People who row at home need a machine that works every muscle group, stays quiet in a flat and can be put away after use. We want a magnetic rowing machine: a rolling seat, footrests, and a handle whose pull is braked by magnets. It must suit one household with users of different heights and weights, up to 135 kg.

The machine stands on hard floor or carpet in a heated room, with dust and sweat. It is used for half an hour a day for five years. It needs no mains supply, counts strokes and holds a phone in view. One adult moves it and stands it on end for storage. It goes to the buyer partly dismantled, in a parcel of limited length. ISO 20957, parts 1 and 7, applies.

The maker builds welded steel-tube fitness equipment and moulds its own plastics. Its saws mitre no steeper than 60°. Welding is done by hand in jigs, so every weld costs labour.

| Target or limit | Value |
|---|---|
| Yearly volume | 20,000 |
| Factory cost | 130 euros or less |
| User | 135 kg; 2.5 times that on the seat without collapse |
| Hard stroke | 400 N at the handle, 400 N on each foot |
| Seat travel | at least 700 mm |
| Handle travel | at least 1,400 mm |
| Handle return force | 10 to 30 N |
| Resistance | at least 12 distinct steps, set from the seat |
| Floor space | 2,200 x 650 mm or less |
| Longest packed piece | 1,250 mm or less |
| Mass | 28 kg or less |
| Life | 1.4 million strokes |

**Design reasoning**

**What the rower does to the machine**

135 kg is 1,325 N on the seat. The floor supports stand 1,760 mm apart, so the worst bending is 1,325 × 1,760 / 4 = 583 N·m, with the seat midway. The seat reaches that point near the front of its travel. At 2.5 times the load it is 1,458 N·m.

The handle's 400 N goes over a pulley at the top of the housing and down to a drum. The strap's two runs add up there to 609 N, pointing back and down. The feet add 400 N on each pedal, well out from the frame.

**One rail, in two lengths**

A single central rail leaves the legs free and needs one row of rollers. Beam and rail together measure 633 + 1,106 = 1,739 mm, too long for the parcel, so they part just behind the housing. The rail slides into a welded U-shaped socket and butts against the beam. Six M8 screws hold it.

| Choice | Kept | Weighed | Why it loses |
|---|---|---|---|
| Rail | steel tube 80 x 40 x 1.5 | aluminium 80 x 40 x 3 | saves about 1 kg, but sags 11 mm against 7 and is dearer |
| Flywheel drive | belt, stepped up 4.6 times | flywheel on the drum | the same wheel stores 1/22 of the energy |
| Belt tension | drum's axle moves | flywheel's axle moves | up to 18 mm of movement would upset the magnet gap |
| Handle return | spiral spring at the drum | elastic cord | a 1,600 mm stroke needs a long cord led over extra pulleys |

The rail's section modulus is 4,970 mm³, so 583 N·m gives 117 MPa. At 2.5 times the load it is 293 MPa. That would yield S235, so the rail alone is S355. The rail rises 2.5° to the rear, which helps the seat forward.

**Feet wide apart, within the saw's reach**

Two splayed legs carry the housing on a front stabilizer 550 mm wide over its caps. Each leg's lower mitre is 56°. With the leg's rise lowered from 47° to 40° it would be 60.5°, beyond the saw. One short leg joins the rail to a 300 mm rear stabilizer. Two wheels and a pad on the nose carry the machine when it stands on end.

**From a slow pull to a fast wheel**

The strap lies in eight turns on a 70 mm barrel. A 1,600 mm stroke takes off six, and two stay on. A handle speed of 1.5 m/s at a mean radius of 42.5 mm turns the drum at 337 rpm. The ribbed belt steps this up by 167/36 = 4.64, to about 1,560 rpm. A one-way clutch lets the flywheel coast during the return. It sees at most 400 N × 46 mm / 4.64 = 4 N·m and is rated at 28.

The drum's axle slides in a hooked slot: 8 mm in to take the belt, 10 mm out to tighten it. The strap pulls upward, and the hook keeps the axle in.

The return spring is strip 18 x 0.5 mm. At full stroke an estimated 22 N at a 38.75 mm radius stresses it to 6 × 853 / (18 × 0.5²) = 1,140 MPa. That is high for 1.4 million strokes; a longer strip would lower it.

**Braking without touching or mains**

Four magnets swing on a curved carrier beside an aluminium ring on the cast-iron flywheel. The knob's wire draws them away, and a spring pushes them back until the carrier meets its bracket. The stop therefore keeps the gap at 3 mm or more, whatever the wire does. Sixteen levels, 15° apart, take 225° of knob. The spool winds 7.1 mm × 3.93 rad = 28 mm of wire, which swings the carrier 17°.

**Pedals that hang on bolts**

A pedal's middle lies 70 mm outside the root of its sleeve: 400 N × 70 mm = 28 N·m. An M12 bolt alone would see about 300 MPa at its thread on every stroke. Each bolt therefore clamps a steel sleeve, 18 x 13 mm, that takes the bending at 67 MPa, provided the preload stays above 67 × 122 = 8,200 N; the tightening torque is still to be set. The pedal rocks on the upper sleeve and rests on the lower one, which wears a rubber tube.

**A seat that cannot lift off**

Two rollers run on top of the rail and one below it. Eye bolts raise the lower axle until the play is gone. Rubber buffers under the rail stop the lower roller at both ends. At the rear stop the carriage's middle is still 127 mm ahead of the rear stabilizer's centre.

**Making 20,000 a year**

| Pieces | Material | Process and what it asks |
|---|---|---|
| Beam, mast, legs, stabilizers | S235 tube | sawn, drilled, welded; stock sections |
| Rail | S355 tube | sawn and drilled; nut plate welded inside |
| Side, head and carriage plates, socket, brackets | S235 sheet | blanked, pierced, bent; one thickness per piece |
| Handlebar, display arm | S235 tube | bent; one radius each |
| Covers, display shells, knob | ABS | moulded; draft, even walls |
| Pedals; drum and belt wheel | PP; PA6-GF30 | moulded; ribs instead of thick sections |
| Seat rollers, guide pulley | acetal | moulded; slides form the bearing seats |
| Flywheel; ring | cast iron; aluminium | cast and turned; turned from tube |
| Small pulley | 100Cr6 | turned, hardened, ground for the clutch |
| Seat | polyurethane foam on plywood | moulded; thick, rounded form |

The volume pays for moulds and dies. Both side plates are the same blank, and so are both carriage plates. Bearings, clutch, belt, magnets, foam grips, cells and fasteners are bought in standard sizes.

**Putting it together**

1. Weld and coat the frame, and screw on the front stabilizer.
2. Close the return spring in its case and push it onto the drum. Drop drum and flywheel into their slots, fit and tighten the belt, then wind the drum three turns from slack.
3. Fit the magnet carrier, guide pulley and display arm. Close the covers round the knob.
4. Roll the carriage onto the rail, add the buffers and screw on the rear leg.
5. Join rail and frame, then add pads, pedals and display. Only a machine packed whole would break the parcel limit, so rail and frame travel apart.

**Check against the brief**

| Target | Verdict |
|---|---|
| 20,000 a year | moulds and dies suit it; not shown for the 31 hand-welded joints, whose time and jigs are to be worked out |
| Cost | not costed; parts and labour must be added up before release; steel rail, shared blanks and bought standard parts serve it |
| 135 kg | met by calculation for a still load: 117 MPa in the rail, 136 MPa at its front buffer holes, about 150 MPa if the socket alone carries the joint; fatigue at the buffers' welded bosses, loaded afresh each stroke, has yet to be calculated |
| 2.5 times 135 kg | to be tested; the rail's front buffer holes come to 340 MPa, close to yield, and the joint then depends on the butted tube ends: the socket alone would see 375 MPa, above S235's yield, so their share must be worked out or the socket thickened |
| 400 N at handle and feet | met by calculation: 63 MPa in the mast, 67 MPa in the preloaded pedal sleeves; the tabs that end the pedals' swing are to be tested |
| Seat travel | met, 816 mm |
| Handle travel | met, 1,600 mm |
| Return force | to be tested; estimated 12 to 22 N |
| Steps | 16 detents, within arm's reach about 530 mm ahead of the foremost seat's middle; how distinct the lightest levels feel is to be tested |
| Floor space | met, about 1,920 x 550 mm |
| Longest piece | met, about 1,135 mm for the rail with its rear leg on |
| Mass | not shown yet: 27.4 kg by adding up the pieces, about 27.9 with the seat at full density; to be weighed |
| Life | to be tested, the return spring first |
| No mains | met, two AAA cells |
| Quiet in a flat | to be tested; the belt and the touch-free brake help |
| Users' heights | to be tried with short and tall users; the seat travels 816 mm |
| Dust and sweat | to be tested on the paint, zinc and stainless track |
| Stroke count and phone | stroke count missed so far: two reed sensors sense the strokes, but the circuit that tells pull from return, counts and drives the LCD on two AAA cells is still to be worked out, and the model's board doesn't have it; a ledge and a pull-out clip hold the phone, and its hold while rowing is to be tested |
| Moved and stood on end by one adult | to be tested; the wheels and the nose pad serve it |
| ISO 20957 | to be tested |

The aluminium rail would also save mass, but cost comes first, so the flywheel gives up iron instead. With a 10 mm web and an 18 mm rim it would weigh 3.6 kg and the machine 28.7 kg, 0.7 kg too much. A 6 mm web and a 13 mm rim bring the wheel down to 2.8 kg: 28.7 − 0.8 = 27.9 kg. It stores about 17% less energy than the heavier wheel, so its run between strokes is to be tried. With only 0.1 kg in hand on an estimate, the finished machine is also to be weighed. Other weak spots remain. The strap's inner end is reached only by opening the drum. Bearing seats in the plastic wheels stay as moulded, so their fit depends on the mould. A 3 mm gap is safe but gives up some braking; whether enough is left for a 400 N pull is to be worked out. If the wire breaks, the brake goes to its hardest level.

design.py (build123d, millimetres) builds the pieces and their assembly, and ends with product, the parts list, where each made piece names the folder of its shop programs. Its other words: bodies: what moves as one, the first standing still; joins: how the copies of a body hold; joints: a tree, each at 0 in the pose drawn; stops: copies that meet at the end of a range; couples: gears, screws, belts and cables; followers: pushed along until they touch; springs: their two ends; cables: drawn only; order: each copy with the way it comes from, and how far; show: about six seconds of the product at work; seat: steadied by a rider; carries: the load of its use; yearly: how many are made in a year; spec: the ratings, loads, sizes and flows of such a product. Part 1 of 4:

FILE: design.py
"""Magnetic rowing machine: x runs from the nose to the tail, the user's left is -y."""
from functools import cache
from math import atan2, cos, degrees, radians, sin, tan

from build123d import *


LEFT, RIGHT = SIDES = -1, 1
DRAFT = 1
BEARING_608, BEARING_6000 = (8, 22, 7), (10, 26, 8)  # bore, outside, width

# Stabilizers and legs
TUBE_WALL = 1.5
OVAL = (80, 40, 19)  # width, height, corner radius
WHEELBASE, STAB_Z, STAB_TOP, STAB_BOTTOM = 1760, 45, 65, 25
FRONT_STAB_L, REAR_STAB_L, PAD_INSET = 544, 300, 30
CAP_T, CAP_DEPTH, CAP_BAND, CAP_WALL, CAP_GRIP, CAP_BARB = 3, 10, 3, 5, 0.04, 0.5  # rubber plugs
FRONT_LEG, LEG_RISE, LEG_SPLAY, LEG_Y = (50, 25, 12), 47, 40, 119
FOOT_T, FOOT_HOLES = 6, [(-14, -8), (9, 5)]
FOOT_PLATE = [(-36, -39, 10), (36, 2, 18), (36, 39, 10), (-36, -2, 18)]
REAR_LEG, REAR_LEAN = (30, 60, 14.5), 15
WHEEL_D, WHEEL_W, WHEEL_Y, WHEEL_REACH = 42, 22, 188, 26
PAD_D, PAD_H, STUD_L = 52, 14, 25
RIVET_HOLE, RIVET_L, RIVET_FLANGE = 11, 14, 0.6  # rivet nut M8

# Rail and frame, along the track: u from the rail's front end, h from its top
TRACK_X, TRACK_Z, TRACK_RISE = 665, 196, 2.5
BOX = (80, 40, 3)
RAIL_L, BEAM_L = 1106, 633
BOX_BOTTOM = -BOX[1]
SKIN_T, SKIN_H = 0.6, 10  # the rollers' stainless track
SKIN_SCREWS = [(u, y) for u in (43, 1087) for y in (-20, 20)]
SOCKET_T, SOCKET_U, SOCKET_SIDE_U, SOCKET_SIDE_H = 4, 24, 52, -21
SOCKET_SCREWS = [(u, y) for u in (24, 78) for y in (-20, 20)]
LEG_PLATE_U, LEG_PLATE = 1056, (88, 78, 5)
LEG_SCREWS = [(u, y) for u in (1024, 1088) for y in (-15, 15)]
NUT_PLATE, NUT_PLATE_U = (60, 8), (6, 96)  # flat bar inside the rail, tapped for the socket's screws
BUFFERS, BUFFER_D, BUFFER_L, BUFFER_GRIP = (125, 996), 25, 23, 18  # the seat's stops under the rail
PLATE_T = 3
MAST, MAST_FOOT, MAST_LEAN, MAST_L, MAST_TIE_AT = (25, 50, 3), -618, 10.5, 396, 190
NOSE_PAD_AT, NOSE_PAD_OUT = 358, 14  # along the mast, and off its boss
BOSS_D, BOSS_L, TUBE_BOSS_L, BOSS_TAP = 14, 42, BOX[1] - TUBE_WALL, 18
PEDAL_BAR_D, PEDAL_BAR_L, PEDAL_BAR_TAP = 20, 158, 24
PEDAL_BARS = [(-161, PEDAL_BAR_D / 2), (-147, BOX_BOTTOM - PEDAL_BAR_D / 2)]

# Drive, all of it
FLYWHEEL_AT, BELT_ANGLE, CENTRES = (-439, 91), -48, 157
AXLE_D, AXLE_L, AXLE_THREAD, AXLE_BODY_D, AXLE_SHOULDER = 10, 112, 22, 12, 27
SLOT_W, BELT_SLACK, TAKE_UP = 10.4, 8, 10  # the drum's axle comes in to take the belt and goes out to tighten it; the flywheel keeps its place at the magnets
BELT_WHEEL_D, BELT_WHEEL_Y, PULLEY_D, BELT_Y = 163, (12, 33), 36, 23.5
RIBS, RIB_PITCH, RIB_H, RIB_TIP, BELT_BACK = 6, 2.34, 2, 0.5, 1.6  # ISO 9982 profile PJ
BARREL_D, DRUM_FLANGE_D, DRUM_HALF, ARBOR_D, DRUM_WALL = 70, 108, 12, 44, 3
DRUM_SCREW_R, DRUM_SCREWS = 25, 4
STRAP_W, STRAP_T, COIL_D = 22, 1.5, 94  # 2 m of strap: two turns stay on at full stroke
# With its eye, the return spring has 9 turns when free, 18 lying slack in its case, 21 with the handlebar parked, 27 at full stroke and 29.5 when solid
SPIRAL_W, SPIRAL_T, SPIRAL_HOOK, SPIRAL_FREE_TURNS = 18, 0.5, 4, 9
SPIRAL_EYE = [(ARBOR_D + SPIRAL_T) / 2 + rise for rise in (0, 0, 2 * SPIRAL_T)]  # the first turn lies tight on the arbor, and rises over its own start
SPIRAL_RADII = [*SPIRAL_EYE, 28, *(33.5 + SPIRAL_T * n for n in range(39))]  # at each half turn, with the handlebar parked
SPIRAL_EYE_SET = (8, 8, -30, -45)  # degrees, when free: the eye's half turns close to grip the arbor; the next two open just enough to hold it in the middle of the slack spring
ARBOR_LEAD = (1, 3)  # the cone that opens the eye: depth and length
CASE_D, CASE_WALL, CASE_H, CASE_LID_T, CASE_PILOT, CASE_EAR_R, CASE_EARS = 107, 2.5, 22, 1.5, 19, 61, (170, 270)
SENSOR_R, SENSOR_D, SENSOR_ANGLES = 62, 6, (210, 234)  # square to the drum's slot, so that the magnet passes them at any take-up
FLYWHEEL_D, FLYWHEEL_Y, FLYWHEEL_W, RIM_BORE, HUB_D, HUB_Y, WEB_T = 164, -13, 40, 132, 44, (-38.5, 10), 6
RIM_TURNED, RIM_LEDGE = 138, 7  # the rim is turned inside as well, so that the wheel runs in balance
CIRCLIP_T, CIRCLIP_GROOVE = 1.2, (27.2, 1.3)  # DIN 472 for a bore of 26
RING_D, RING_W, LAND_D, JOURNAL_D, JOURNAL_END, PULLEY_BORE, CLUTCH_L = 170, 28, 166, 20, -18, 14, 26
RING_PIN_D, RING_PIN_L = 4, 12  # two pins drive the ring when heat has eased its fit
MAGNET_GAP, MAGNET_T, MAGNET_W, MAGNET_ARC, MAGNET_ANGLES = 3, 3, 25, 9.5, (2, -8, -18, -28)  # poles N, N, S, S
CARRIER_W, CARRIER_ARC, CARRIER_TAB, CARRIER_TUBE_D, CARRIER_PIVOT_ANGLE, CARRIER_SWING = 30, (20, -36), 16, 16, 15, 17
CABLE_H, BRAKE_SPRING_D, BRAKE_SPRING_L, SEAT_FLANGE, SEAT_PIN = 24, 16, 54, 2, 4
BARREL_THREAD, BARREL_HEAD, BARREL_OUT = 20, 10, 8  # the brake cable's adjuster, which sets the magnets' gap
WIRE_SLIT = 3  # lets the brake wire in sideways, behind its 6 mm nipples
ADJUSTER_REACH, ADJUSTER_OFF, ADJUSTER_WINDOW, EYE_T, EYE_L = 27, 4, (36, 30), 2.5, 36.5
BELT_REACH, BELT_WINDOW, BELT_EYE_L = 33, (36, 32), 48  # the same for the belt's adjusters
BELT_STOP_SIZE, BELT_STOP_TONGUE = (12, 44), (PLATE_T - 0.5, 30)  # out from the side plate and into its window, each with its width

# Head: strap pulley, display arm and handlebar
GUIDE_AT, GUIDE = (52, 536), (34, 45, 35, 3)  # tread, flange, length, flange thickness
GUIDE_SHAFT_D, GUIDE_SHAFT_L, CLIP_GROOVE = 9.98, 66, (8, 1.1)
ARM_PIVOT, TILT_PIVOT, ARM_KNEE, ARM_BEND_R, ARM_END = (-34, 583), (6, 711), (-28, 660), 60, 13
ARM, ARM_SLEEVE, BUSH_FLANGE = (20, 40, 9.5), (BOSS_D, 11, 46), 2
ARM_RANGE, TILT_RANGE = (-46, 19.9), (-132.5, 99)
GROMMET_D, GROMMET_BORE, GROMMETS = 12, 8, (22, 36)  # in the arm's front, from its lower and its upper pivot
STOP_PIN_AT, STOP_PIN_D, STOP_PIN_L = (-50.5, 580.5), 8, 60  # the arm meets it above its pivot one way, and below it the other
HEAD_PLATE = [(-49, 600, 20), (-14, 600, 18), (-14, 566, 10), (0, 551, 10), (66, 551, 14), (66, 521, 14), (-6, 496, 8), (-40, 496, 6), (-61, 575, 10)]
BAR_AT, BAR_D, BAR_BEND_R, GRIP_D, GRIP_BORE, GRIP_START = (145, 554), 28, 56, 33, 27, 13
BAR_POINTS = [(0, 62, 0), (13, 123, 12), (42, 243, -12)]
STROKE = 1600
ROUND_CAP_D, ROUND_CAP_SEAT = 28, 25

# Housing
COVER_WALL, BODY_HALF, BODY_R = 3, 70, 72
BODY = [(-15, 575), (76, 136), (476, 153), (512, 258)]
SIDE_SEAM, SIDE_GROOVE = [(-7, 535), *BODY[1:3], (501, 227), (376, 231, 103), (74, 522, 77)], (2.5, 1)  # round the flat of the side
BAND_PATH, BAND_HALF, BAND_H, CROWN_R = [(-7, 569), (90, 553.5, 110), (390, 264, 70), (513, 260)], 74, 25, 420
SLOPE, PANEL_HALF = 44, 55
PANEL_NOSE, PANEL_KNEE, KNOB_FROM_KNEE = (-95, 601), (87, 572.5, 130), 275.5
PANEL_ENDS, PANEL_CORNER = (-320, 146), 22
DISC_AT, DISC_D, DISC_TOP, SLEEVE_L, SLEEVE_HALF, RIDGE_TOP = (172, 250), 172, 76, 186, 44, 84
CRADLE_HALF, STRAP_WINDOW = 35, (34, 64)
CRADLE = [(66, -45), (60, -21, 8), (38, -17, 10), (17, -7), (12, -7.5), (-14, -14), (-45, -17, 8), (-54, -45)]  # about the handlebar
PIVOT_BOSS = [(0, 26), (47, 24), (57, 18)]  # y, radius
ARM_SLOT = (42, 62)
SEAM_SCREWS, SEAM_POST_D, SEAM_FLOOR = [(15, 567), (301, 324), (311, 90), (573, 245)], 14, 4
NOSE_SCREWS = [(-34, 366), (-4, 221), (190, 80)]  # from the right, into blind bosses in the left cover
LIP_INSET, LIP_H, LIP_PLAY = 1.8, 2.4, 0.6  # the right cover's lip lies in a rebate round the left one, with room for their shrinkage
FRAME_SCREWS = [(-487, -23, 43), (-221, -23, 40)]  # u, h and the frame's y
KNOB_HOLE = 44
TUB_X, TUB_R, TUB_FRONT, TUB_FLOOR, TUB_DRAFT, HOLDER_R, HOLDER_FRONT, HOLDER_WALL = 513, 51, 410, 214, 6, 68, 360, 2.5
HOLDER_TOP = [(340, 312), (395, 274, 60), (600, 266)]
HOLDER_SCREWS = (440, 535)

# Resistance knob
LEVELS, LEVEL_STEP = 16, 15
KNOB_R, KNOB_LOBES, KNOB_Z, KNOB_TAPER, KNOB_WALL, KNOB_FLOOR = 33, 6, (3, 40), 2, 2.2, (14, 17)
BASE_W, BASE_T, STEM_D, STEM_FLATS, SPOOL_D, SLEEVE_END = 64, 2.5, 10, 8, 13, -8
DETENT_R, DETENT_Z, DETENT_ANGLES, BALL_D, NOTCH_DEPTH = 13.5, 9, (45, 225), 4, 0.3
DETENT_SPRING = (3.6, 0.5, 13)  # outside, wire, fitted length

# Pedals, across from the middle and up from the tread
PEDAL_Y, PEDAL_TILT, PEDAL_PIVOT, PEDAL_WALL, PEDAL_SWING = 152, 64, (-3, -30), 3, 25.4
PEDAL = [(63, 0, 400), (66, 156, 42), (-52, 142, 70), (-68, 20, 400), (-53, -153, 45), (51, -153, 45)]
BELLY = [(165, 1), (165, -9), (60, -44, 150), (-28, -44, 120), (-110, -20, 150), (-165, -12), (-165, 1)]
INNER_WALL = [(88, 0), (60, 14, 60), (0, 30, 200), (-90, 38, 200), (-165, 38), (-165, 0)]
OUTER_WALL = [(-62, 0), (-78, 26, 30), (-108, 38, 50), (-165, 38), (-165, 0)]
TREAD_RIM, TREAD_BEAD, TREAD_PITCH, TREAD_RIB, TREAD_H, PIP_D, PIP_PITCH = 15, 2, 6.4, 3, 1, 4.4, 9.5
PIP_FIELDS = [((-82, 30), (66, 92)), ((72, -22), (56, 74))]  # centre, half axes
PEDAL_RIBS, PEDAL_CROSS_RIBS = (-30, 0, 30), (-105, -45, 9, 70, 110)
FOOT_STRAP_W, FOOT_STRAP_AT, FOOT_STRAP_H, FOOT_STRAP_X, FOOT_STRAP_TIP, FOOT_STRAP_TIP_R, WEB_R = 50, 37, 76, (-70, 55), 36, 22, 4
FOOT_STRAP_END, TAPE_T = 4, 1  # the inner end runs on down to the tread, for a lap of 100
STRAP_SLOT, STRAP_SLOT_Z, SPARE_SLOT_AT, WALL_SLOTS = (52, 4), (-6, -20), -41, [(10, 5), (8, 17)]
PEDAL_BOLT_L, PEDAL_WASHER = 160, (24, 13, 2.5)
PEDAL_SLEEVE, REST_TUBE = (18, 13, 136), (23, 17.5, 135)  # each bolt clamps a steel sleeve, which takes the bending
PEDAL_BORE, PEDAL_COLLAR = PEDAL_SLEEVE[0] + 0.4, (61, 69.5)  # the collar spaces the pedal from its limiter
LIMITER_TAB, LIMITER_EDGE = (40, 68, 24), 69  # from, to, reach; and how far below the tread

# Seat and carriage, along the track
SEAT_U, ROLLER_U, ROLLER = 650, 64, (30, 39, 90, 3.8)
ROLLERS = [(-ROLLER_U, SKIN_T + ROLLER[0] / 2), (ROLLER_U, SKIN_T + ROLLER[0] / 2), (0, BOX_BOTTOM - ROLLER[0] / 2)]
SPACER_D, SPACER_L, CARRIAGE_TOP, CARRIAGE_FLANGE = 12, 4, 44, 26
CARRIAGE = [(-94, 2, 6), (-33, -73, 10), (33, -73, 10), (94, 2, 6)]
SEAT_SCREWS, SEAT_SCREW_Y, BOARD, BOARD_U = (-42, 42), 66, (216, 300, 9), 7
SEAT_ROWS = [(-120, 146, 48), (-60, 167, 41), (10, 178, 32), (60, 172, 36), (100, 157, 56), (135, 134, 64)]  # u, half width, height
SEAT_SIDE = [(-113, 0), (-110, 47, 12), (60, 62), (112, 55, 18), (127, 22, 20), (128, 0)]
SEAT_SHOULDER, SEAT_FIELD = 46, [(-80, -92, 4), (48, -122, 4), (48, 122, 4), (-80, 92, 4)]

# Display: x across, y up its face, z toward the user
DISPLAY_AT, DISPLAY_TILT, SHELL_WALL = (25, 790), 57, 2
FACE, SEAM, BACK = (94, 134, 22, 0, 0), (106, 156, 28, -5, -12), (96, 144, 24, -5, -30)  # width, length, radius, y, z
LEDGE, LEDGE_Y, LEDGE_EAR = (88, 7, 14), -13, (10, 5)
LENS, LENS_Y, LENS_T = (88, 46, 19), -41, 1
LCD, LCD_Y = (64, 32, 3), -39
BUTTON, BUTTON_Y, BUTTON_TRAVEL, BUTTON_PLAY = (30, 8), -73, 0.3, 0.35
CLIP_HEAD, CLIP_Y, CLIP_L, CLIP_Z, CLIP_TRAVEL = (40, 16), 50, 86, (-4.7, -2.2), 56.5
CLIP_LUG, CLIP_TRACK, CLIP_PLAY = (4, 28), (-11, 62), 0.2  # the lugs run between the face and two rails on the back
CLIP_PAD, CLIP_PAD_Y, CLIP_SQUEEZE = (10, 3), 60, 1
PCB, PCB_Y, PCB_Z, SWITCH_H = (82, 54, 1.6), -50, -16, 5
PCB_SCREWS = [(s * x, y) for s in SIDES for x, y in ((22, -62), (37, -28))]
SENSOR_PADS, CELL_PADS, LCD_PADS, PAD_PITCH = [(-4, -27), (4, -27)], (26, -27), (-20, -30), 3.6
HEADER, PLUG_H, PLUG_WINDOW = (5.9, 4.5, 6), 8, (22, 12)  # JST PH, two poles, and the opening for them in the back
SHELL_SCREWS = [(x, y) for x in (-38, 38) for y in (3, 46)]
BAY, BAY_Y, BRACKET_SCREWS = (64, 28, 17), 15, [(x, y) for x in (-10, 10) for y in (-14, 14)]

# Bent channels: inside width, height, thickness, length, corner radius, holes in the floor (x, y, d), holes and open slots in the legs (y, z, d)
SOCKET = (82.2, 39.5, SOCKET_T, 142, 9, [(y, SOCKET_U - u, 9) for u, y in SOCKET_SCREWS], [(SOCKET_U - SOCKET_SIDE_U, SOCKET_SIDE_H - BOX_BOTTOM + SOCKET_T, 9)])
WHEEL_FORK = (24, 38, 2.5, 24, 11, [], [(0, WHEEL_REACH, 8.2)])
CROSS_BRACKET = (104, 47, EYE_T, 34, 8, [(0, 9, 6)], [(-5, 35, 8.4)])
ADJUSTER_STOP = (17, 15, 1.5, 30, 2, [(0, 0, 6.6)], [])
BRAKE_BRACKET = (BRAKE_SPRING_L + SEAT_FLANGE + PLATE_T, 36, 3, 24, 3, [(0, 0, 6)], [], [(0, CABLE_H, 6.6)])
DISPLAY_BRACKET = (BOSS_L, 42, 2.5, 42, 14, [(x, y, 5.5) for x, y in BRACKET_SCREWS], [(0, 29, 8.4)])


def polar(r, angle, about=(0, 0)):
    return about[0] + r * cos(radians(angle)), about[1] + r * sin(radians(angle))


def facing(x, z, tilt, y=0):
    """A frame whose z leans tilt degrees from upright toward the tail, with its x across the machine."""
    return Plane((x, y, z), (0, 1, 0), (sin(radians(tilt)), 0, cos(radians(tilt)))).location


def outward(side, x, y, z):
    """A frame y from the middle plane, with its z pointing out to that side."""
    return Plane((x, side * y, z), (1, 0, 0), (0, side, 0)).location


def upright(x, y, z):
    """A frame for parts drawn in side view: its z points to the left."""
    return outward(LEFT, x, -y, z)


def point(place, *xyz):
    return (place * Pos(*xyz)).position


def way(place, *xyz):
    return point(place, *xyz) - place.position


FLIP = Rot(180, 0, 0)
TRACK = Location((TRACK_X, 0, TRACK_Z), (0, -TRACK_RISE, 0))
DRUM_AT = polar(-CENTRES, BELT_ANGLE, FLYWHEEL_AT)
DRUM, FLYWHEEL = (TRACK * outward(RIGHT, u, 0, h) for u, h in (DRUM_AT, FLYWHEEL_AT))
PLATE_IN, PLATE_OUT = BOX[0] / 2, BOX[0] / 2 + PLATE_T
BRAKE_Y = FLYWHEEL_Y - (FLYWHEEL_W - RING_W) / 2
CARRIER_R = RING_D / 2 + MAGNET_GAP + MAGNET_T
CARRIER_KNEE = polar(CARRIER_R + 3 * PLATE_T, CARRIER_ARC[1])
CARRIER_PIVOT = polar(CARRIER_R + PLATE_T + CARRIER_TUBE_D / 2, CARRIER_PIVOT_ANGLE, FLYWHEEL_AT)
TAB_U = FLYWHEEL_AT[0] + CARRIER_KNEE[0] - 3 * PLATE_T
CLIP_GROOVE_Y = MAST[1] / 2 + PLATE_T + 0.2
MAST_PLACE = TRACK * Location((MAST_FOOT, 0, 0), (0, -MAST_LEAN, 0))
REAR_LEG_PLACE = Location((WHEELBASE, 0, STAB_TOP), (0, -REAR_LEAN, 0))
REAR_LEG_L = (point(TRACK, 0, 0, BOX_BOTTOM - LEG_PLATE[2]) - REAR_LEG_PLACE.position).dot(way(TRACK, 0, 0, 1)) / cos(radians(REAR_LEAN - TRACK_RISE))
LEG_X = FOOT_T / tan(radians(LEG_RISE))
LEG_L = (LEG_Y - PLATE_OUT) / sin(radians(LEG_SPLAY))
CARRIAGE_IN = ROLLER[2] / 2 + SPACER_L
CARRIAGE_OUT = CARRIAGE_IN + PLATE_T
SEAT = TRACK * Pos(SEAT_U, 0, 0)
SEAT_TRAVEL = [u + s * (BUFFER_D + ROLLER[0]) / 2 - SEAT_U for u, s in zip(BUFFERS, (1, -1))]
PEDAL_AXIS, REST_AXIS = (point(TRACK, u, 0, h) for u, h in PEDAL_BARS)
PEDAL_FRAME = facing(PEDAL_AXIS.X, PEDAL_AXIS.Z, PEDAL_TILT) * Pos(0, -PEDAL_PIVOT[0], -PEDAL_PIVOT[1])
PEDAL_REST = tuple(point(PEDAL_FRAME.inverse(), *REST_AXIS))[1:]
PANEL_PATH = [PANEL_NOSE, PANEL_KNEE, polar(360, -SLOPE, PANEL_KNEE)]
KNOB = facing(*polar(KNOB_FROM_KNEE, -SLOPE, PANEL_KNEE), SLOPE)
DISPLAY = facing(*DISPLAY_AT, DISPLAY_TILT)
BRACKET_Y = point(DISPLAY.inverse(), TILT_PIVOT[0], 0, TILT_PIVOT[1]).Y
BRACKET = DISPLAY * Pos(0, BRACKET_Y, BACK[4]) * FLIP
TILT_AXIS = point(BRACKET, 0, 0, DISPLAY_BRACKET[6][0][1])
HANDLE = Pos(BAR_AT[0], 0, BAR_AT[1])


def leg_place(side):
    """The frame of a front leg: z up along it, x across its flat."""
    rise, splay = radians(LEG_RISE), radians(LEG_SPLAY)
    along = (cos(rise) * cos(splay), -side * sin(splay), sin(rise) * cos(splay))
    return Plane((LEG_X, side * LEG_Y, STAB_TOP + FOOT_T), (sin(rise), 0, -cos(rise)), along).location


def contour(corners):
    """A face from corners (x, y) or (x, y, radius)."""
    face = Face(Wire.make_polygon([c[:2] for c in corners]))
    for x, y, *radius in corners:
        if any(radius):
            face = face.fillet_2d(radius[0], [face.vertices().sort_by_distance((x, y, 0))[0]])
    return face


def route(points, radii):
    """Straights through the points, joined by arcs."""
    with BuildLine() as line:
        FilletPolyline(*points, radius=radii)
    return line.wire()


def side_route(corners):
    return route([(c[0], 0, c[1]) for c in corners], [c[2] for c in corners[1:-1]])


def turned(profile):
    """A round part about z from corners (r, z) or (r, z, radius)."""
    with BuildPart() as part:
        with BuildSketch(Plane.XZ):
            add(contour(profile))
        revolve(axis=Axis.Z)
    return part.part


def ring(outer, inner, z0, z1):
    return turned([(inner / 2, z0), (outer / 2, z0), (outer / 2, z1), (inner / 2, z1)])


def cone(d, z0, z1, draft=DRAFT):
    """A drafted pin or boss, d across at z0 and narrower toward z1."""
    return turned([(0, z0), (d / 2, z0), (d / 2 - abs(z1 - z0) * tan(radians(draft)), z1), (0, z1)])


def slab(size, y, z0, z1, r=1, x=0, taper=0):
    with BuildPart() as part:
        with BuildSketch(Plane.XY.offset(z0)):
            add(contour(rectangle(*size, r, (x, y))))
        extrude(amount=z1 - z0, taper=taper)
    return part.part

def tube_section(size):
    with BuildSketch() as section:
        RectangleRounded(*size)
        offset(amount=-TUBE_WALL, mode=Mode.SUBTRACT)
    return section.sketch


def bore(d, at, along, depth):
    return Solid.make_cylinder(d / 2, depth, Plane(at, z_dir=along))


# ---------------------------------------------------------------- Tubes

def wall_hole(d, at, along):
    return d, at, along, 2 * TUBE_WALL

def stabilizer_holes(length, legs=False):
    """Holes as (d, at, along, depth); the tube lies along z with its top toward +y."""
    top = OVAL[1] / 2
    holes = [wall_hole(BOSS_D, (0, -top, s * (length / 2 - PAD_INSET)), (0, 1, 0)) for s in SIDES]
    for x, y, _ in FOOT_SCREWS * legs:  # the leg screws go in through the wide holes
        holes += [wall_hole(6.6, (x, top, -y), (0, -1, 0)), wall_hole(14, (x, -top, -y), (0, 1, 0))]
    return holes


FOOT_SCREWS = [(LEG_X + x, s * (LEG_Y - y), STAB_TOP - TUBE_WALL) for s in SIDES for x, y in FOOT_HOLES]
FRONT_STAB_HOLES, REAR_STAB_HOLES = stabilizer_holes(FRONT_STAB_L, True), stabilizer_holes(REAR_STAB_L)
RAIL_HOLES = [*(wall_hole(RIVET_HOLE, (y, -BOX[1] / 2, u), (0, 1, 0)) for u, y in LEG_SCREWS),
              *(wall_hole(9, (y, -BOX[1] / 2, u), (0, 1, 0)) for u, y in [*SOCKET_SCREWS, (sum(NUT_PLATE_U) / 2, 0)]),  # the last for the nut plate's plug weld
              *(wall_hole(RIVET_HOLE, (s * BOX[0] / 2, SOCKET_SIDE_H + BOX[1] / 2, SOCKET_SIDE_U), (-s, 0, 0)) for s in SIDES),
              *(wall_hole(d, (0, s * BOX[1] / 2, u), (0, -s, 0)) for u in BUFFERS for s, d in zip(SIDES, (BOSS_D, 8))),  # for a boss, and its plug weld
              *(wall_hole(3.3, (y, BOX[1] / 2, u), (0, -1, 0)) for u, y in SKIN_SCREWS)]
HOLDER_U = [point(TRACK.inverse(), x, 0, TUB_FLOOR).X for x in HOLDER_SCREWS]
BEAM_HOLES = [*(wall_hole(3.3, (s * BOX[0] / 2, h + BOX[1] / 2, u), (-s, 0, 0)) for s in SIDES for u, h, _ in FRAME_SCREWS),
              *(wall_hole(3.3, (0, BOX[1] / 2, u), (0, -1, 0)) for u in HOLDER_U)]
MAST_HOLES = [wall_hole(BOSS_D, (0, s * MAST[1] / 2, MAST_TIE_AT), (0, -s, 0)) for s in SIDES]


def box_tube(size, start, end, holes=(), cuts=()):
    """Stock tube along z; cuts are the planes of mitred ends, facing the part that stays."""
    spare = 60 * bool(cuts)
    with BuildPart() as tube:
        with BuildSketch(Plane.XY.offset(start - spare)):
            add(tube_section(size))
        extrude(amount=end - start + 2 * spare)
        for plane in cuts:
            split(bisect_by=plane)
        for hole in holes:
            add(bore(*hole), mode=Mode.SUBTRACT)
    return tube.part


def make_front_stabilizer():
    return box_tube(OVAL, -FRONT_STAB_L / 2, FRONT_STAB_L / 2, FRONT_STAB_HOLES)


def make_rear_stabilizer():
    return box_tube(OVAL, -REAR_STAB_L / 2, REAR_STAB_L / 2, REAR_STAB_HOLES)


def make_rail():
    return box_tube(BOX, 0, RAIL_L, RAIL_HOLES)


def make_beam():
    return box_tube(BOX, -BEAM_L, 0, BEAM_HOLES)


def end_planes(place, length, first, second):
    return [Plane((0, 0, z), z_dir=way(place.inverse(), *normal)) for z, normal in ((0, first), (length, second))]


MAST_CUTS = end_planes(MAST_PLACE, MAST_L, way(TRACK, 0, 0, 1), way(MAST_PLACE, 0, 0, -1))
REAR_LEG_CUTS = end_planes(REAR_LEG_PLACE, REAR_LEG_L, (0, 0, 1), way(TRACK, 0, 0, -1))
LEG_CUTS = {s: end_planes(leg_place(s), LEG_L, (0, 0, 1), (0, s, 0)) for s in SIDES}


def make_mast():
    return box_tube(MAST, 0, MAST_L, MAST_HOLES, MAST_CUTS)


def make_rear_leg():
    return box_tube(REAR_LEG, 0, REAR_LEG_L, cuts=REAR_LEG_CUTS)


def make_front_leg(side):
    return box_tube(FRONT_LEG, 0, LEG_L, cuts=LEG_CUTS[side])


def make_nut_plate():
    """Lies along z, like the rail."""
    (w, t), (start, end) = NUT_PLATE, NUT_PLATE_U
    with BuildPart() as plate:
        with BuildSketch(Plane.XY.offset(start)):
            Rectangle(w, t)
        extrude(amount=end - start)
        add([bore(8, (y, -t / 2, u), (0, 1, 0), t) for u, y in SOCKET_SCREWS], mode=Mode.SUBTRACT)
    return plate.part


def tapped_bar(d, length, thread, depth):
    """Round bar tapped from both ends, the pilot drilled three pitches deeper."""
    pitch = {8: 1.25, 12: 1.75}[thread]
    with BuildPart() as bar:
        Cylinder(d / 2, length)
        with Locations(Pos(0, 0, length / 2), FLIP * Pos(0, 0, length / 2)):
            Hole(thread / 2, depth)
            Hole(round(thread - pitch + 0.01, 1) / 2, min(depth + 3 * pitch, length / 2))
    return bar.part


def make_pedal_bar():
    return tapped_bar(PEDAL_BAR_D, PEDAL_BAR_L, 12, PEDAL_BAR_TAP)


def make_tapped_boss():
    return tapped_bar(BOSS_D, BOSS_L, 8, BOSS_TAP)


def make_tube_boss():
    """Stands in a tube from wall to wall, for a levelling pad or a buffer.."""
    return tapped_bar(BOSS_D, TUBE_BOSS_L, 8, BOSS_TAP)


# Cut lengths of round stock: outside, bore, length
ROLLER_SLEEVE = (SPACER_D, 8.4, ROLLER[2] - 14)
ROLLER_SPACER = (SPACER_D, 8.4, SPACER_L)
BUFFER_SLEEVE = (SPACER_D, 8.4, BUFFER_GRIP)
MAST_TIE = (BOSS_D, 0, BOX[0])  # braces the mast on the side plates against the strap's pull
CARRIER_SLEEVE = (SPACER_D, 8.4, BOX[0] - 0.1)  # its bolt clamps it between the side plates
CARRIER_TUBE = (CARRIER_TUBE_D, SPACER_D + 0.2, BOX[0] - 1)  # swings on that sleeve
GUIDE_SPACER = (14, 10.4, (MAST[1] - GUIDE[2]) / 2 - 0.2)


def make_sleeve(outer, inner, length):
    with BuildPart() as sleeve:
        with BuildSketch():
            Circle(outer / 2)
            if inner:
                Circle(inner / 2, mode=Mode.SUBTRACT)
        extrude(amount=length / 2, both=True)
    return sleeve.part


# The display arm is drawn about its lower pivot
ARM_UP = Vector(ARM_KNEE[0] - ARM_PIVOT[0], 0, ARM_KNEE[1] - ARM_PIVOT[1])
ARM_TOP = TILT_AXIS - Vector(ARM_PIVOT[0], 0, ARM_PIVOT[1])
ARM_PATH = [-ARM_UP.normalized() * ARM_END, ARM_UP, ARM_TOP + (ARM_TOP - ARM_UP).normalized() * ARM_END]
ARM_PLACE = Pos(ARM_PIVOT[0], 0, ARM_PIVOT[1])
ARM_ROOT = Plane((0, 0, 0), ARM_UP.cross(Vector(0, -1, 0)), ARM_UP)
GROMMET_PLACES = [Plane(at + run.normalized() * along, (0, 1, 0), run.cross(Vector(0, 1, 0))).offset(ARM[0] / 2).location
                  for at, run, along in ((Vector(), ARM_UP, GROMMETS[0]), (ARM_TOP, ARM_TOP - ARM_UP, -GROMMETS[1]))]


def make_display_arm():
    with BuildPart() as arm:
        with BuildSketch(ARM_ROOT.offset(-ARM_END)):
            add(tube_section(ARM))
        sweep(path=route(ARM_PATH, ARM_BEND_R))
        for pivot in (Vector(), ARM_TOP):
            add(bore(BOSS_D, pivot - (0, ARM[1] / 2, 0), (0, 1, 0), ARM[1]), mode=Mode.SUBTRACT)
        with Locations(GROMMET_PLACES):
            Cylinder(GROMMET_D / 2, 4 * TUBE_WALL, mode=Mode.SUBTRACT)
    return arm.part


BAR_PATH = [Vector(x, -y, z) for x, y, z in BAR_POINTS[::-1]] + [Vector(p) for p in BAR_POINTS]
GRIP_PATHS = {s: [Vector(x, s * y, z) for x, y, z in [(0, GRIP_START, 0), *BAR_POINTS]] for s in SIDES}


def bent_tube(points, outer, inner):
    with BuildPart() as tube:
        with BuildSketch(Plane(points[0], z_dir=points[1] - points[0])):
            Circle(outer / 2)
            Circle(inner / 2, mode=Mode.SUBTRACT)
        sweep(path=route(points, BAR_BEND_R))
    return tube.part


def make_handlebar():
    return bent_tube(BAR_PATH, BAR_D, BAR_D - 2 * TUBE_WALL)


def make_grip(side):
    return bent_tube(GRIP_PATHS[side], GRIP_D, GRIP_BORE)


# ---------------------------------------------------------------- Sheet metal

def rectangle(w, h, r, at=(0, 0), angle=0):
    return [(*polar(y, angle + 90, polar(x, angle, at)), r) for x, y in ((-w / 2, -h / 2), (w / 2, -h / 2), (w / 2, h / 2), (-w / 2, h / 2))]


def on_belt_line(along, across, *radius):
    return (*polar(across, BELT_ANGLE + 90, polar(along, BELT_ANGLE, DRUM_AT)), *radius)


# Flat plates: thickness, outline, round holes (x, y, d), windows
HALF_SLOT, SLOT_ENTRY, SLOT_END = SLOT_W / 2, BELT_SLACK + SLOT_W / 2, -TAKE_UP - AXLE_D / 2
PLATE_TOP = -BELT_REACH - BELT_WINDOW[1] - 8
SIDE_PLATE = (PLATE_T,  # the belt draws the flywheel's axle into its slot; the drum's slot is hooked, so that the strap can't lift it out
              [(-645, -32, 4), (-600, -78, 4), (-562, -78, 10), (-520, -34, 10), (-345, -34, 10), (CARRIER_PIVOT[0] + 15, 40, 20),
               (CARRIER_PIVOT[0] + 15, CARRIER_PIVOT[1] + 21, 14), on_belt_line(CENTRES + 20, 28, 10),
               on_belt_line(CENTRES + HALF_SLOT, 28, 2), on_belt_line(CENTRES + HALF_SLOT, -AXLE_D / 2, 5),
               on_belt_line(CENTRES - HALF_SLOT, -AXLE_D / 2, 5), on_belt_line(CENTRES - HALF_SLOT, 28, 2),
               on_belt_line(SLOT_ENTRY + HALF_SLOT, 28, 2), on_belt_line(SLOT_ENTRY + HALF_SLOT, -HALF_SLOT, 5),
               on_belt_line(SLOT_END, -HALF_SLOT, 5), on_belt_line(SLOT_END, HALF_SLOT, 5),
               on_belt_line(SLOT_ENTRY - HALF_SLOT, HALF_SLOT, 2), on_belt_line(SLOT_ENTRY - HALF_SLOT, 28, 2),
               on_belt_line(PLATE_TOP, 28, 12), on_belt_line(PLATE_TOP, -28, 20), (-669, 205, 14), (-633, 0, 20)],
              [(*CARRIER_PIVOT, 8.4), (*FRAME_SCREWS[0][:2], 6), *((*polar(SENSOR_R, a, DRUM_AT), SENSOR_D + 0.4) for a in SENSOR_ANGLES)],
              [rectangle(*BELT_WINDOW, 2, on_belt_line(-BELT_REACH - BELT_WINDOW[1] / 2, 0), BELT_ANGLE + 90),
               *(rectangle(BELT_SLACK + TAKE_UP + 4.8, 4.8, 2.2, polar(CASE_EAR_R, a, on_belt_line((BELT_SLACK - TAKE_UP) / 2, 0)), BELT_ANGLE) for a in CASE_EARS),
               [(-600, 22, 12), (-440, 22, 12), (-532, 112, 12), (-616, 112, 12)]])
HEAD = (PLATE_T, HEAD_PLATE, [(*ARM_PIVOT, 8.4), (*GUIDE_AT, 10.2), (*STOP_PIN_AT, STOP_PIN_D)], [])
FOOT = (FOOT_T, FOOT_PLATE, [(x, y, 6) for x, y in FOOT_HOLES], [])
REAR_PLATE = (LEG_PLATE[2], rectangle(*LEG_PLATE[:2], 4), [(u - LEG_PLATE_U, y, 9) for u, y in LEG_SCREWS] + [(0, 0, 6)], [])
BELT_STOP_HALF = [(-ADJUSTER_OFF - BELT_STOP_TONGUE[0], BELT_STOP_TONGUE[1] / 2, 1), (-ADJUSTER_OFF, BELT_STOP_TONGUE[1] / 2, 1),
                  (-ADJUSTER_OFF, BELT_STOP_SIZE[1] / 2, 1), (BELT_STOP_SIZE[0] - ADJUSTER_OFF, BELT_STOP_SIZE[1] / 2, 4)]
BELT_STOP = (ADJUSTER_STOP[2],  # its tongue bears on the window's edge; its shoulders lie on the side plate and keep the tongue short of the spring case
             [*((x, -y, r) for x, y, r in BELT_STOP_HALF), *BELT_STOP_HALF[::-1]], ADJUSTER_STOP[5], [])


def make_plate(t, corners, holes, windows):
    with BuildPart() as plate:
        with BuildSketch():
            add(contour(corners))
            for x, y, d in holes:
                with Locations((x, y)):
                    Circle(d / 2, mode=Mode.SUBTRACT)
            for window in windows:
                add(contour(window), mode=Mode.SUBTRACT)
        extrude(amount=t)
    return plate.part


def make_channel(inside, height, t, length, corner, floor_holes, leg_holes, leg_slots=(), radius=None):
    """A U with its floor on z = 0 and its length along y."""
    half, r = inside / 2, radius or t
    with BuildPart() as channel:
        with BuildSketch(Plane.XZ):
            add(contour([(-half - t, height), (-half - t, 0, r + t), (half + t, 0, r + t), (half + t, height),
                         (half, height), (half, t, r), (-half, t, r), (-half, height)]))
        extrude(amount=length / 2, both=True)
        if corner:
            fillet(channel.edges().filter_by(Axis.X).group_by(Axis.Z)[-1], corner)
        for x, y, d in floor_holes:
            add(bore(d, (x, y, 0), (0, 0, 1), t), mode=Mode.SUBTRACT)
        for y, z, d in leg_holes:
            add(bore(d, (-half - t, y, z), (1, 0, 0), inside + 2 * t), mode=Mode.SUBTRACT)
        for y, z, d in leg_slots:
            with BuildSketch(Plane.YZ):
                SlotCenterPoint((y, height), (y, z), d)
            extrude(amount=half + t, both=True, mode=Mode.SUBTRACT)
    return channel.part


RAIL_SKIN = (BOX[0], SKIN_H, SKIN_T, RAIL_L, 0, [(y, u - RAIL_L / 2, 4.6) for u, y in SKIN_SCREWS], [], [], BOX[2])


def flanged_plate(plate, edge, span, reach, flange_holes=()):
    """A flat plate with a flange turned up from y = edge: span along x, reach high, with holes (x, z, d)."""
    t = plate[0]
    with BuildPart() as part:
        add(make_plate(*plate))
        with BuildSketch(Plane.YZ.offset(span[0])):
            add(contour([(edge, 0), (edge + 2 * t, 0, 2 * t - 0.01), (edge + 2 * t, reach), (edge + t, reach), (edge + t, t, t - 0.01), (edge, t)]))
        extrude(amount=span[1] - span[0])
        fillet(part.edges().filter_by(Axis.Y).group_by(Axis.Z)[-1], t)
        for x, z, d in flange_holes:
            add(bore(d, (x, edge + t, z), (0, 1, 0), t), mode=Mode.SUBTRACT)
    return part.part


CARRIAGE_BEND, LOW_AXLE = CARRIAGE_TOP - 2 * PLATE_T, ROLLERS[2][1]
CARRIAGE_PLATE = ((PLATE_T, [(CARRIAGE[0][0], CARRIAGE_BEND), *CARRIAGE, (CARRIAGE[-1][0], CARRIAGE_BEND)], [(u, h, 8.4) for u, h in ROLLERS[:2]],
                   [rectangle(*ADJUSTER_WINDOW, 2, (0, LOW_AXLE + ADJUSTER_REACH + ADJUSTER_WINDOW[1] / 2)), rectangle(8.4, 15, 4, (0, LOW_AXLE - 1))]),
                  CARRIAGE_BEND, (CARRIAGE[0][0], CARRIAGE[-1][0]), CARRIAGE_FLANGE, [(u, SEAT_SCREW_Y - CARRIAGE_IN, 6.6) for u in SEAT_SCREWS])


def limiter(side):
    """Ties the two pedal bolts."""
    a, b = LIMITER_TAB[:2]
    corners = [(a, LIMITER_EDGE), (a, 55, 8), (-78, 55, 12), (-78, 27, 12), (-8, 14, 14), (b, 36, 14), (b, LIMITER_EDGE)]
    holes = [(-side * v, -w, 12.4) for v, w in (PEDAL_PIVOT, PEDAL_REST)]
    return (PLATE_T, [(-side * c[0], *c[1:]) for c in corners], holes, []), LIMITER_EDGE, sorted((-side * a, -side * b)), LIMITER_TAB[2]


def make_magnet_carrier():
    """A curved strip about the flywheel's axis, with a slit tab for the cable and spring.."""
    t, (top, end), knee = PLATE_T, CARRIER_ARC, CARRIER_KNEE
    foot, eye = knee[1] - CARRIER_TAB, CABLE_H - FLYWHEEL_AT[1]
    with BuildPart() as carrier:
        with BuildSketch():
            with BuildLine():
                for r, bend in ((CARRIER_R, 3 * t), (CARRIER_R + t, 2 * t)):
                    CenterArc((0, 0), r, end, top - end)
                    CenterArc(knee, bend, 180 + end, -end)
                    Line((knee[0] - bend, knee[1]), (knee[0] - bend, foot))
                Line(polar(CARRIER_R, top), polar(CARRIER_R + t, top))
                Line((knee[0] - 3 * t, foot), (knee[0] - 2 * t, foot))
            make_face()
        extrude(amount=CARRIER_W / 2, both=True)
        with BuildSketch(Plane.YZ.offset(knee[0] - 3 * t)):
            with Locations((eye, 0)):
                Circle(SEAT_PIN / 2)
                Rectangle(eye - foot, WIRE_SLIT, align=(Align.MAX, Align.CENTER))
        extrude(amount=t, mode=Mode.SUBTRACT)
    return carrier.part


# ---------------------------------------------------------------- Housing

def crowned(half, depth, inset, corner=0):
    """Half the cross section of a crowned strip, chamfered below."""
    low = inset * 0.4 - depth
    with BuildSketch() as section:
        with Locations((0, -CROWN_R)):
            Circle(CROWN_R - inset)
        add(contour([(0, 1), (0, low - 14), (half - inset - 14, low - 14), (half - inset, low), (half - inset, 1)]), mode=Mode.INTERSECT)
        if corner > inset:
            fillet(section.vertices().group_by(Axis.X)[-1].sort_by(Axis.Y)[-1], corner - inset)
    return section.face()


def station(path, at):
    return Plane(path @ at, (0, 1, 0), path % at)


@cache
def band(inset):
    """The rim that runs over the top and round both ends of the housing."""
    path, section = side_route(BAND_PATH), crowned(BAND_HALF, BAND_H, inset, 4)
    with BuildPart() as rim:
        sweep(station(path, 0) * section, path)
        for at, turn in ((0, 1), (1, -1)):
            plane = station(path, at)
            revolve(plane * section, Axis(plane.origin, plane.y_dir * turn), 90)
    return rim.part


def panel(inset):
    """The raised top that carries the knob."""
    path, (nose, tail), half = side_route(PANEL_PATH), PANEL_ENDS, PANEL_HALF - inset
    with BuildPart() as top:
        sweep(station(path, 0) * crowned(BAND_HALF, 30, inset), path)
        with BuildSketch(Plane(facing(0, 0, SLOPE - 18))):
            with Locations((0, -nose - PANEL_HALF)):
                Circle(half)
            add(contour([(-half, -nose - PANEL_HALF), (-half, inset + 1.5 - tail, PANEL_CORNER - inset), (0, inset - tail, 300),
                         (half, inset + 1.5 - tail, PANEL_CORNER - inset), (half, -nose - PANEL_HALF)]))
        extrude(amount=700, mode=Mode.INTERSECT)
        rim = top.edges(Select.NEW).filter_by(lambda e: e.center().Y > 1 and path.distance_to(e.center().project_to_plane(Plane.XZ)) < inset + 5)
        fillet(rim, 5 - inset)
    return top.part


def cradle(inset):
    """The hood over the strap and the saddle in which the handlebar parks."""
    frame = Plane(facing(*BAR_AT, SLOPE))
    with BuildPart() as block:
        with BuildSketch(Plane(frame.origin, frame.y_dir, frame.x_dir)):
            add(contour(CRADLE))
            Circle(GRIP_D / 2, mode=Mode.SUBTRACT)
            if inset:
                offset(amount=-inset, kind=Kind.INTERSECTION)
        extrude(amount=CRADLE_HALF - inset, taper=DRAFT)
        if not inset:
            chamfer(block.faces().sort_by(Axis.Y)[-1].edges(), 1.5)
    return block.part

SLEEVE = Plane((DISC_AT[0], 0, DISC_AT[1]), (-sin(radians(LEG_RISE)), 0, cos(radians(LEG_RISE))), (-cos(radians(LEG_RISE)), 0, -sin(radians(LEG_RISE))))
MOUTH = SLEEVE.offset(SLEEVE_L).location * Rot(-3, 0, 0)

def leg_sleeve(inset):
    """The disc on the cover's side, and the ridge that runs from it down over the front leg."""
    def ridge(top, shoulder):
        return [(0, 0), (33 - inset, 0), (31 - inset, top - 13 - inset / 2, 12 - inset), (shoulder - inset / 2, top - inset, 20 - inset), (0, top - inset)]

    def whole(half):
        return contour(half[1:-1] + [(-c[0], *c[1:]) for c in half[-2:0:-1]])

    r, top, half = DISC_D / 2 - inset, DISC_TOP - inset, SLEEVE_HALF - inset
    with BuildPart() as sleeve:
        with Locations(outward(RIGHT, DISC_AT[0], 0, DISC_AT[1])):
            add(turned([(0, 50), (r + 2, 50), (r + 1, top - 6 + inset / 2, 5 - inset), (r - 7 + inset / 2, top, 8 - inset), (0, top)]))
        extrude(SLEEVE * whole([(0, 0), (half + 2, 0), (half, top - 5 + inset / 2, 5 - inset), (half - 8 + inset / 2, top - 0.8, 8 - inset), (0, top - 0.8)]),
                SLEEVE_L + 10, SLEEVE.z_dir)
        sections = [SLEEVE.offset(at) * whole(ridge(h, w)) for at, h, w in ((0, RIDGE_TOP, 19), (SLEEVE_L - 24, RIDGE_TOP, 19), (SLEEVE_L + 10, RIDGE_TOP + 14, 21))]
        loft(sections, ruled=True)
        revolve(SLEEVE * contour(ridge(RIDGE_TOP, 19)), Axis(SLEEVE.origin, SLEEVE.y_dir), 180)
    return sleeve.part


@cache
def housing(inset):
    """The right half of the housing as a solid; with inset, the room inside it."""
    below_band = [(x - 22 * sin(radians(a)), z - 22 * cos(radians(a))) for (x, z, *_), a in zip(BAND_PATH[1:3], (26, 23))]
    with BuildPart() as form:
        with BuildSketch(Plane.XZ.offset(10)):
            add(contour(BODY))
            offset(amount=BODY_R + 2 - inset)
        extrude(amount=inset - BODY_HALF - 10)
        fillet(form.faces().sort_by(Axis.Y)[-1].edges(), BODY_R - inset)
        if not inset:
            with BuildSketch(Plane.XZ.offset(-BODY_HALF)):
                add(contour(SIDE_SEAM))
                offset(amount=-SIDE_GROOVE[0], mode=Mode.SUBTRACT)
            extrude(amount=SIDE_GROOVE[1], mode=Mode.SUBTRACT)
        with BuildSketch(Plane.XZ):
            add(contour([(-150, 0), (700, 0), (700, 232), *below_band[::-1], (-150, 568)]))
        extrude(amount=-100, mode=Mode.INTERSECT)
        add([band(inset), panel(inset), cradle(inset), leg_sleeve(inset)])
        with Locations(outward(RIGHT, ARM_PIVOT[0], 0, ARM_PIVOT[1])):
            (y0, r0), (y1, r1), (y2, r2) = PIVOT_BOSS
            add(turned([(0, y0), (r0 - inset, y0), (r1 - inset, y1 - inset / 3, 6 - inset), (r2 - inset * 0.7, y2 - inset, 4 - inset), (0, y2 - inset)]))
        split(bisect_by=Plane(MOUTH), keep=Keep.BOTTOM)
    return form.part


def tub_plan(radius, front):
    """A round tail, straight sides and a bowed front."""
    with BuildSketch() as plan:
        with Locations((TUB_X, 0)):
            Circle(radius)
        corner = 14 + radius - TUB_R
        add(contour([(TUB_X, radius), (front + 2, radius, corner), (front, 0, 300), (front + 2, -radius, corner), (TUB_X, -radius)]))
    return plan.sketch


def notch(place, width, length, depth):
    """An opening in the seam, drafted toward the middle plane."""
    with BuildPart() as opening:
        with BuildSketch(Plane(place).offset(depth[0])):
            add(contour([(-1, -length / 2), (width / 2, -length / 2 + width / 50, 2), (width / 2, length / 2 - width / 50, 2), (-1, length / 2)]))
        extrude(amount=depth[1] - depth[0])
    return opening.part


@cache
def cover_openings():
    """What passes through the right cover's wall."""
    with BuildPart() as openings:
        add(notch(facing(*BAR_AT, SLOPE) * Pos(0, 10, 0), *STRAP_WINDOW, (-45, 0)))
        add(notch(KNOB, KNOB_HOLE, KNOB_HOLE + 1.6, (-8, 3)))
        add(notch(facing(*ARM_PIVOT, 9) * Pos(0, 4, 0), *ARM_SLOT, (-10, 35)))
        add(notch(TRACK * facing(-90, -BOX[1] / 2, 90), BOX[0] + 3, BOX[1] + 4, (-50, 30)))
        with BuildSketch(Plane.XY.offset(BAND_PATH[-1][1] - 12)):
            add(tub_plan(TUB_R + HOLDER_WALL, TUB_FRONT - HOLDER_WALL))
        extrude(amount=30)
        add(bore(BOSS_D + 2, point(MAST_PLACE, -25, 0, NOSE_PAD_AT), way(MAST_PLACE, -1, 0, 0), 40))
        for axis in (PEDAL_AXIS, REST_AXIS):
            add(bore(PEDAL_BAR_D + 3, axis, (0, 1, 0), BODY_HALF + 5))
        add(bore(ROUND_CAP_SEAT, (ARM_PIVOT[0], 50, ARM_PIVOT[1]), (0, 1, 0), 10))
    return openings.part


def screw_posts(side):
    """Posts inside a cover, and the screw wells that open in its outside."""
    posts, wells = [], []
    for x, z in SEAM_SCREWS + NOSE_SCREWS:
        place, blind = outward(RIGHT, x, 0, z), (x, z) in NOSE_SCREWS
        if side == (RIGHT if blind else LEFT):  # slots toward the middle screw take up the scatter of shrinkage
            span = Vector(x - SEAM_SCREWS[1][0], SEAM_SCREWS[1][1] - z)
            slot = slab((4.6 + 0.006 * span.length, 4.6), 0, 0, SEAM_FLOOR, 2.2).rotate(Axis.Z, degrees(atan2(span.Y, span.X)))
            posts.append(place * cone(SEAM_POST_D, 0, 80, -0.5))
            wells.append(place * (cone(SEAM_POST_D - 4, SEAM_FLOOR, 80, -0.5) + slot))
        elif blind:
            posts.append(place * (cone(8.4, 0, 80, -0.5) - cone(3.4, 0, 80, 0.5)))
        else:
            posts.append(place * turned([(0, 0), (4.4, 0), (4.55, 14), (6.5, 16), (7.1, 80), (0, 80)]))
            wells.append(place * turned([(0, 0), (1.6, 0), (1.76, 18), (4.4, 18), (5, 80), (0, 80)]))
    for u, h, y in FRAME_SCREWS:
        place = TRACK * outward(RIGHT, u, 0, h)
        posts.append(place * cone(14.4, 80, y))
        wells.append(place * turned([(0, y), (2.6, y), (2.6, y + 3), (4.4, y + 3), (5, 80), (0, 80)]))
    return posts, wells


def seam_faces(shape):
    return Sketch(shape.faces().filter_by(Plane.XZ).filter_by_position(Axis.Y, -0.01, 0.01))


def make_cover(side):
    posts, wells = screw_posts(side)
    with BuildPart() as cover:
        add(housing(0))
        add(housing(COVER_WALL).cut(*posts), mode=Mode.SUBTRACT)
        add([*wells, cover_openings()], mode=Mode.SUBTRACT)
        if side == RIGHT:
            with BuildSketch(Plane.XZ, mode=Mode.PRIVATE) as gaps:  # where a post joins the wall
                with Locations(SEAM_SCREWS):
                    Rectangle(SEAM_POST_D + 1, SEAM_POST_D + 8)
            extrude(seam_faces(cover.part) & (seam_faces(housing(LIP_INSET)) - seam_faces(housing(COVER_WALL)) - gaps.sketch), LIP_H, (0, -1, 0))
        else:
            rebate = extrude(seam_faces(housing(LIP_INSET - LIP_PLAY)), LIP_H + LIP_PLAY, (0, 1, 0), mode=Mode.PRIVATE)
            add(rebate.cut(*posts), mode=Mode.SUBTRACT)
    return cover.part if side == RIGHT else cover.part.mirror(Plane.XZ)


def under_holder_top(inset):
    with BuildPart() as block:
        with BuildSketch(Plane.XZ.offset(-100)):
            add(contour([(340, 200), (600, 200), *[(c[0], c[1] - inset, *c[2:]) for c in HOLDER_TOP[::-1]]]))
        extrude(amount=200)
    return block.part


def holder_form(inset):
    """The bottle holder's crown as a solid; with inset, the room under it."""
    with BuildPart() as form:
        with BuildSketch(Plane.XY.offset(245)):
            add(tub_plan(HOLDER_R - inset, HOLDER_FRONT + inset))
        extrude(amount=70, taper=3)
        add(under_holder_top(inset), mode=Mode.INTERSECT)
    return form.part


def tub(grow):
    rim = HOLDER_TOP[-1][1] + 14
    with BuildPart() as form:
        with BuildSketch(Plane.XY.offset(rim)):
            add(tub_plan(TUB_R + grow, TUB_FRONT - grow))
        extrude(amount=TUB_FLOOR - grow - rim, taper=TUB_DRAFT)
        fillet(form.faces().sort_by(Axis.Z)[0].edges(), 4 + grow)
    return form.part


def deck():
    """The stretch of the rim on which the holder stands, across both covers."""
    path = side_route([polar(250, -SLOPE, BAND_PATH[1]), BAND_PATH[2], (640, 256)])
    with BuildPart() as strip:
        with BuildSketch(station(path, 0)):
            with Locations((0, -CROWN_R)):
                Circle(CROWN_R + 0.1)
            Rectangle(240, 400, mode=Mode.INTERSECT)
        sweep(path=path)
    return strip.part


def holder_feet():
    """The two feet by which the tub is screwed to the beam, and their screw wells.."""
    places = [TRACK * Pos(u, 0, 0) for u in HOLDER_U]
    heights = [TUB_FLOOR - p.position.Z for p in places]
    return ([p * cone(17, h - 1, 0, 4) for p, h in zip(places, heights)],
            [p * turned([(0, 0), (2.4, 0), (2.4, 3), (4.5, 3), (6.5, h + 2), (0, h + 2)]) for p, h in zip(places, heights)])


def make_bottle_holder():
    feet, wells = holder_feet()
    with BuildPart() as holder:
        add(holder_form(0))
        add([holder_form(HOLDER_WALL), deck()], mode=Mode.SUBTRACT)
        add([tub(HOLDER_WALL) & under_holder_top(1), *feet])
        add([tub(0), *wells], mode=Mode.SUBTRACT)
    return holder.part


# ---------------------------------------------------------------- Caps, wheels and rollers

def make_end_cap(size):
    """Its face stands on z = 0, and a barb round its ribbed skirt grips in the tube."""
    with BuildPart() as cap:
        with BuildSketch():
            RectangleRounded(*size)
        extrude(amount=CAP_T)
        fillet(cap.faces().sort_by(Axis.Z)[-1].edges(), 1.2)
        for top, bottom, grip, lead_in in ((0, -CAP_BAND, CAP_GRIP, 0), (-CAP_BAND, -CAP_DEPTH, CAP_BARB, 7)):
            with BuildSketch(Plane.XY.offset(top)):
                RectangleRounded(*(v - n * (TUBE_WALL - grip) for v, n in zip(size, (2, 2, 1))))
            extrude(amount=bottom - top, taper=lead_in)
        with BuildSketch(Plane.XY.offset(-CAP_DEPTH)):
            RectangleRounded(size[0] - 2 * TUBE_WALL - 2 * CAP_WALL, size[1] - 2 * TUBE_WALL - 2 * CAP_WALL, max(size[2] - TUBE_WALL - CAP_WALL, 1))
            with GridLocations(size[0] / 3, 0, 2, 1):
                Rectangle(CAP_WALL, size[1], mode=Mode.SUBTRACT)
        extrude(amount=CAP_DEPTH, taper=DRAFT, mode=Mode.SUBTRACT)
    return cap.part


def make_round_cap():
    r = ROUND_CAP_SEAT / 2
    return turned([(0, 0), (r - CAP_WALL - 0.2, 0), (r - CAP_WALL, -CAP_DEPTH), (r - 0.6, -CAP_DEPTH), (r + CAP_BARB, -CAP_BAND), (r + CAP_GRIP, -CAP_BAND), (r + CAP_GRIP, 0), (ROUND_CAP_D / 2, 0), (ROUND_CAP_D / 2 - 0.1, 2, 1.2), (0, 2)])


def mirrored(half):
    return half + [(c[0], -c[1], *c[2:]) for c in half[::-1] if c[1]]


def make_transport_wheel():
    r, w = WHEEL_D / 2, WHEEL_W / 2
    half = [(r - 0.3, w, 1.5), (r - 3, w), (r - 3.3, 1.5, 1), (7.3, 1.5, 1), (7, w + 0.5), (4.35, w + 0.5), (4.2, 0)]
    return turned([(r, 0), *mirrored(half)])
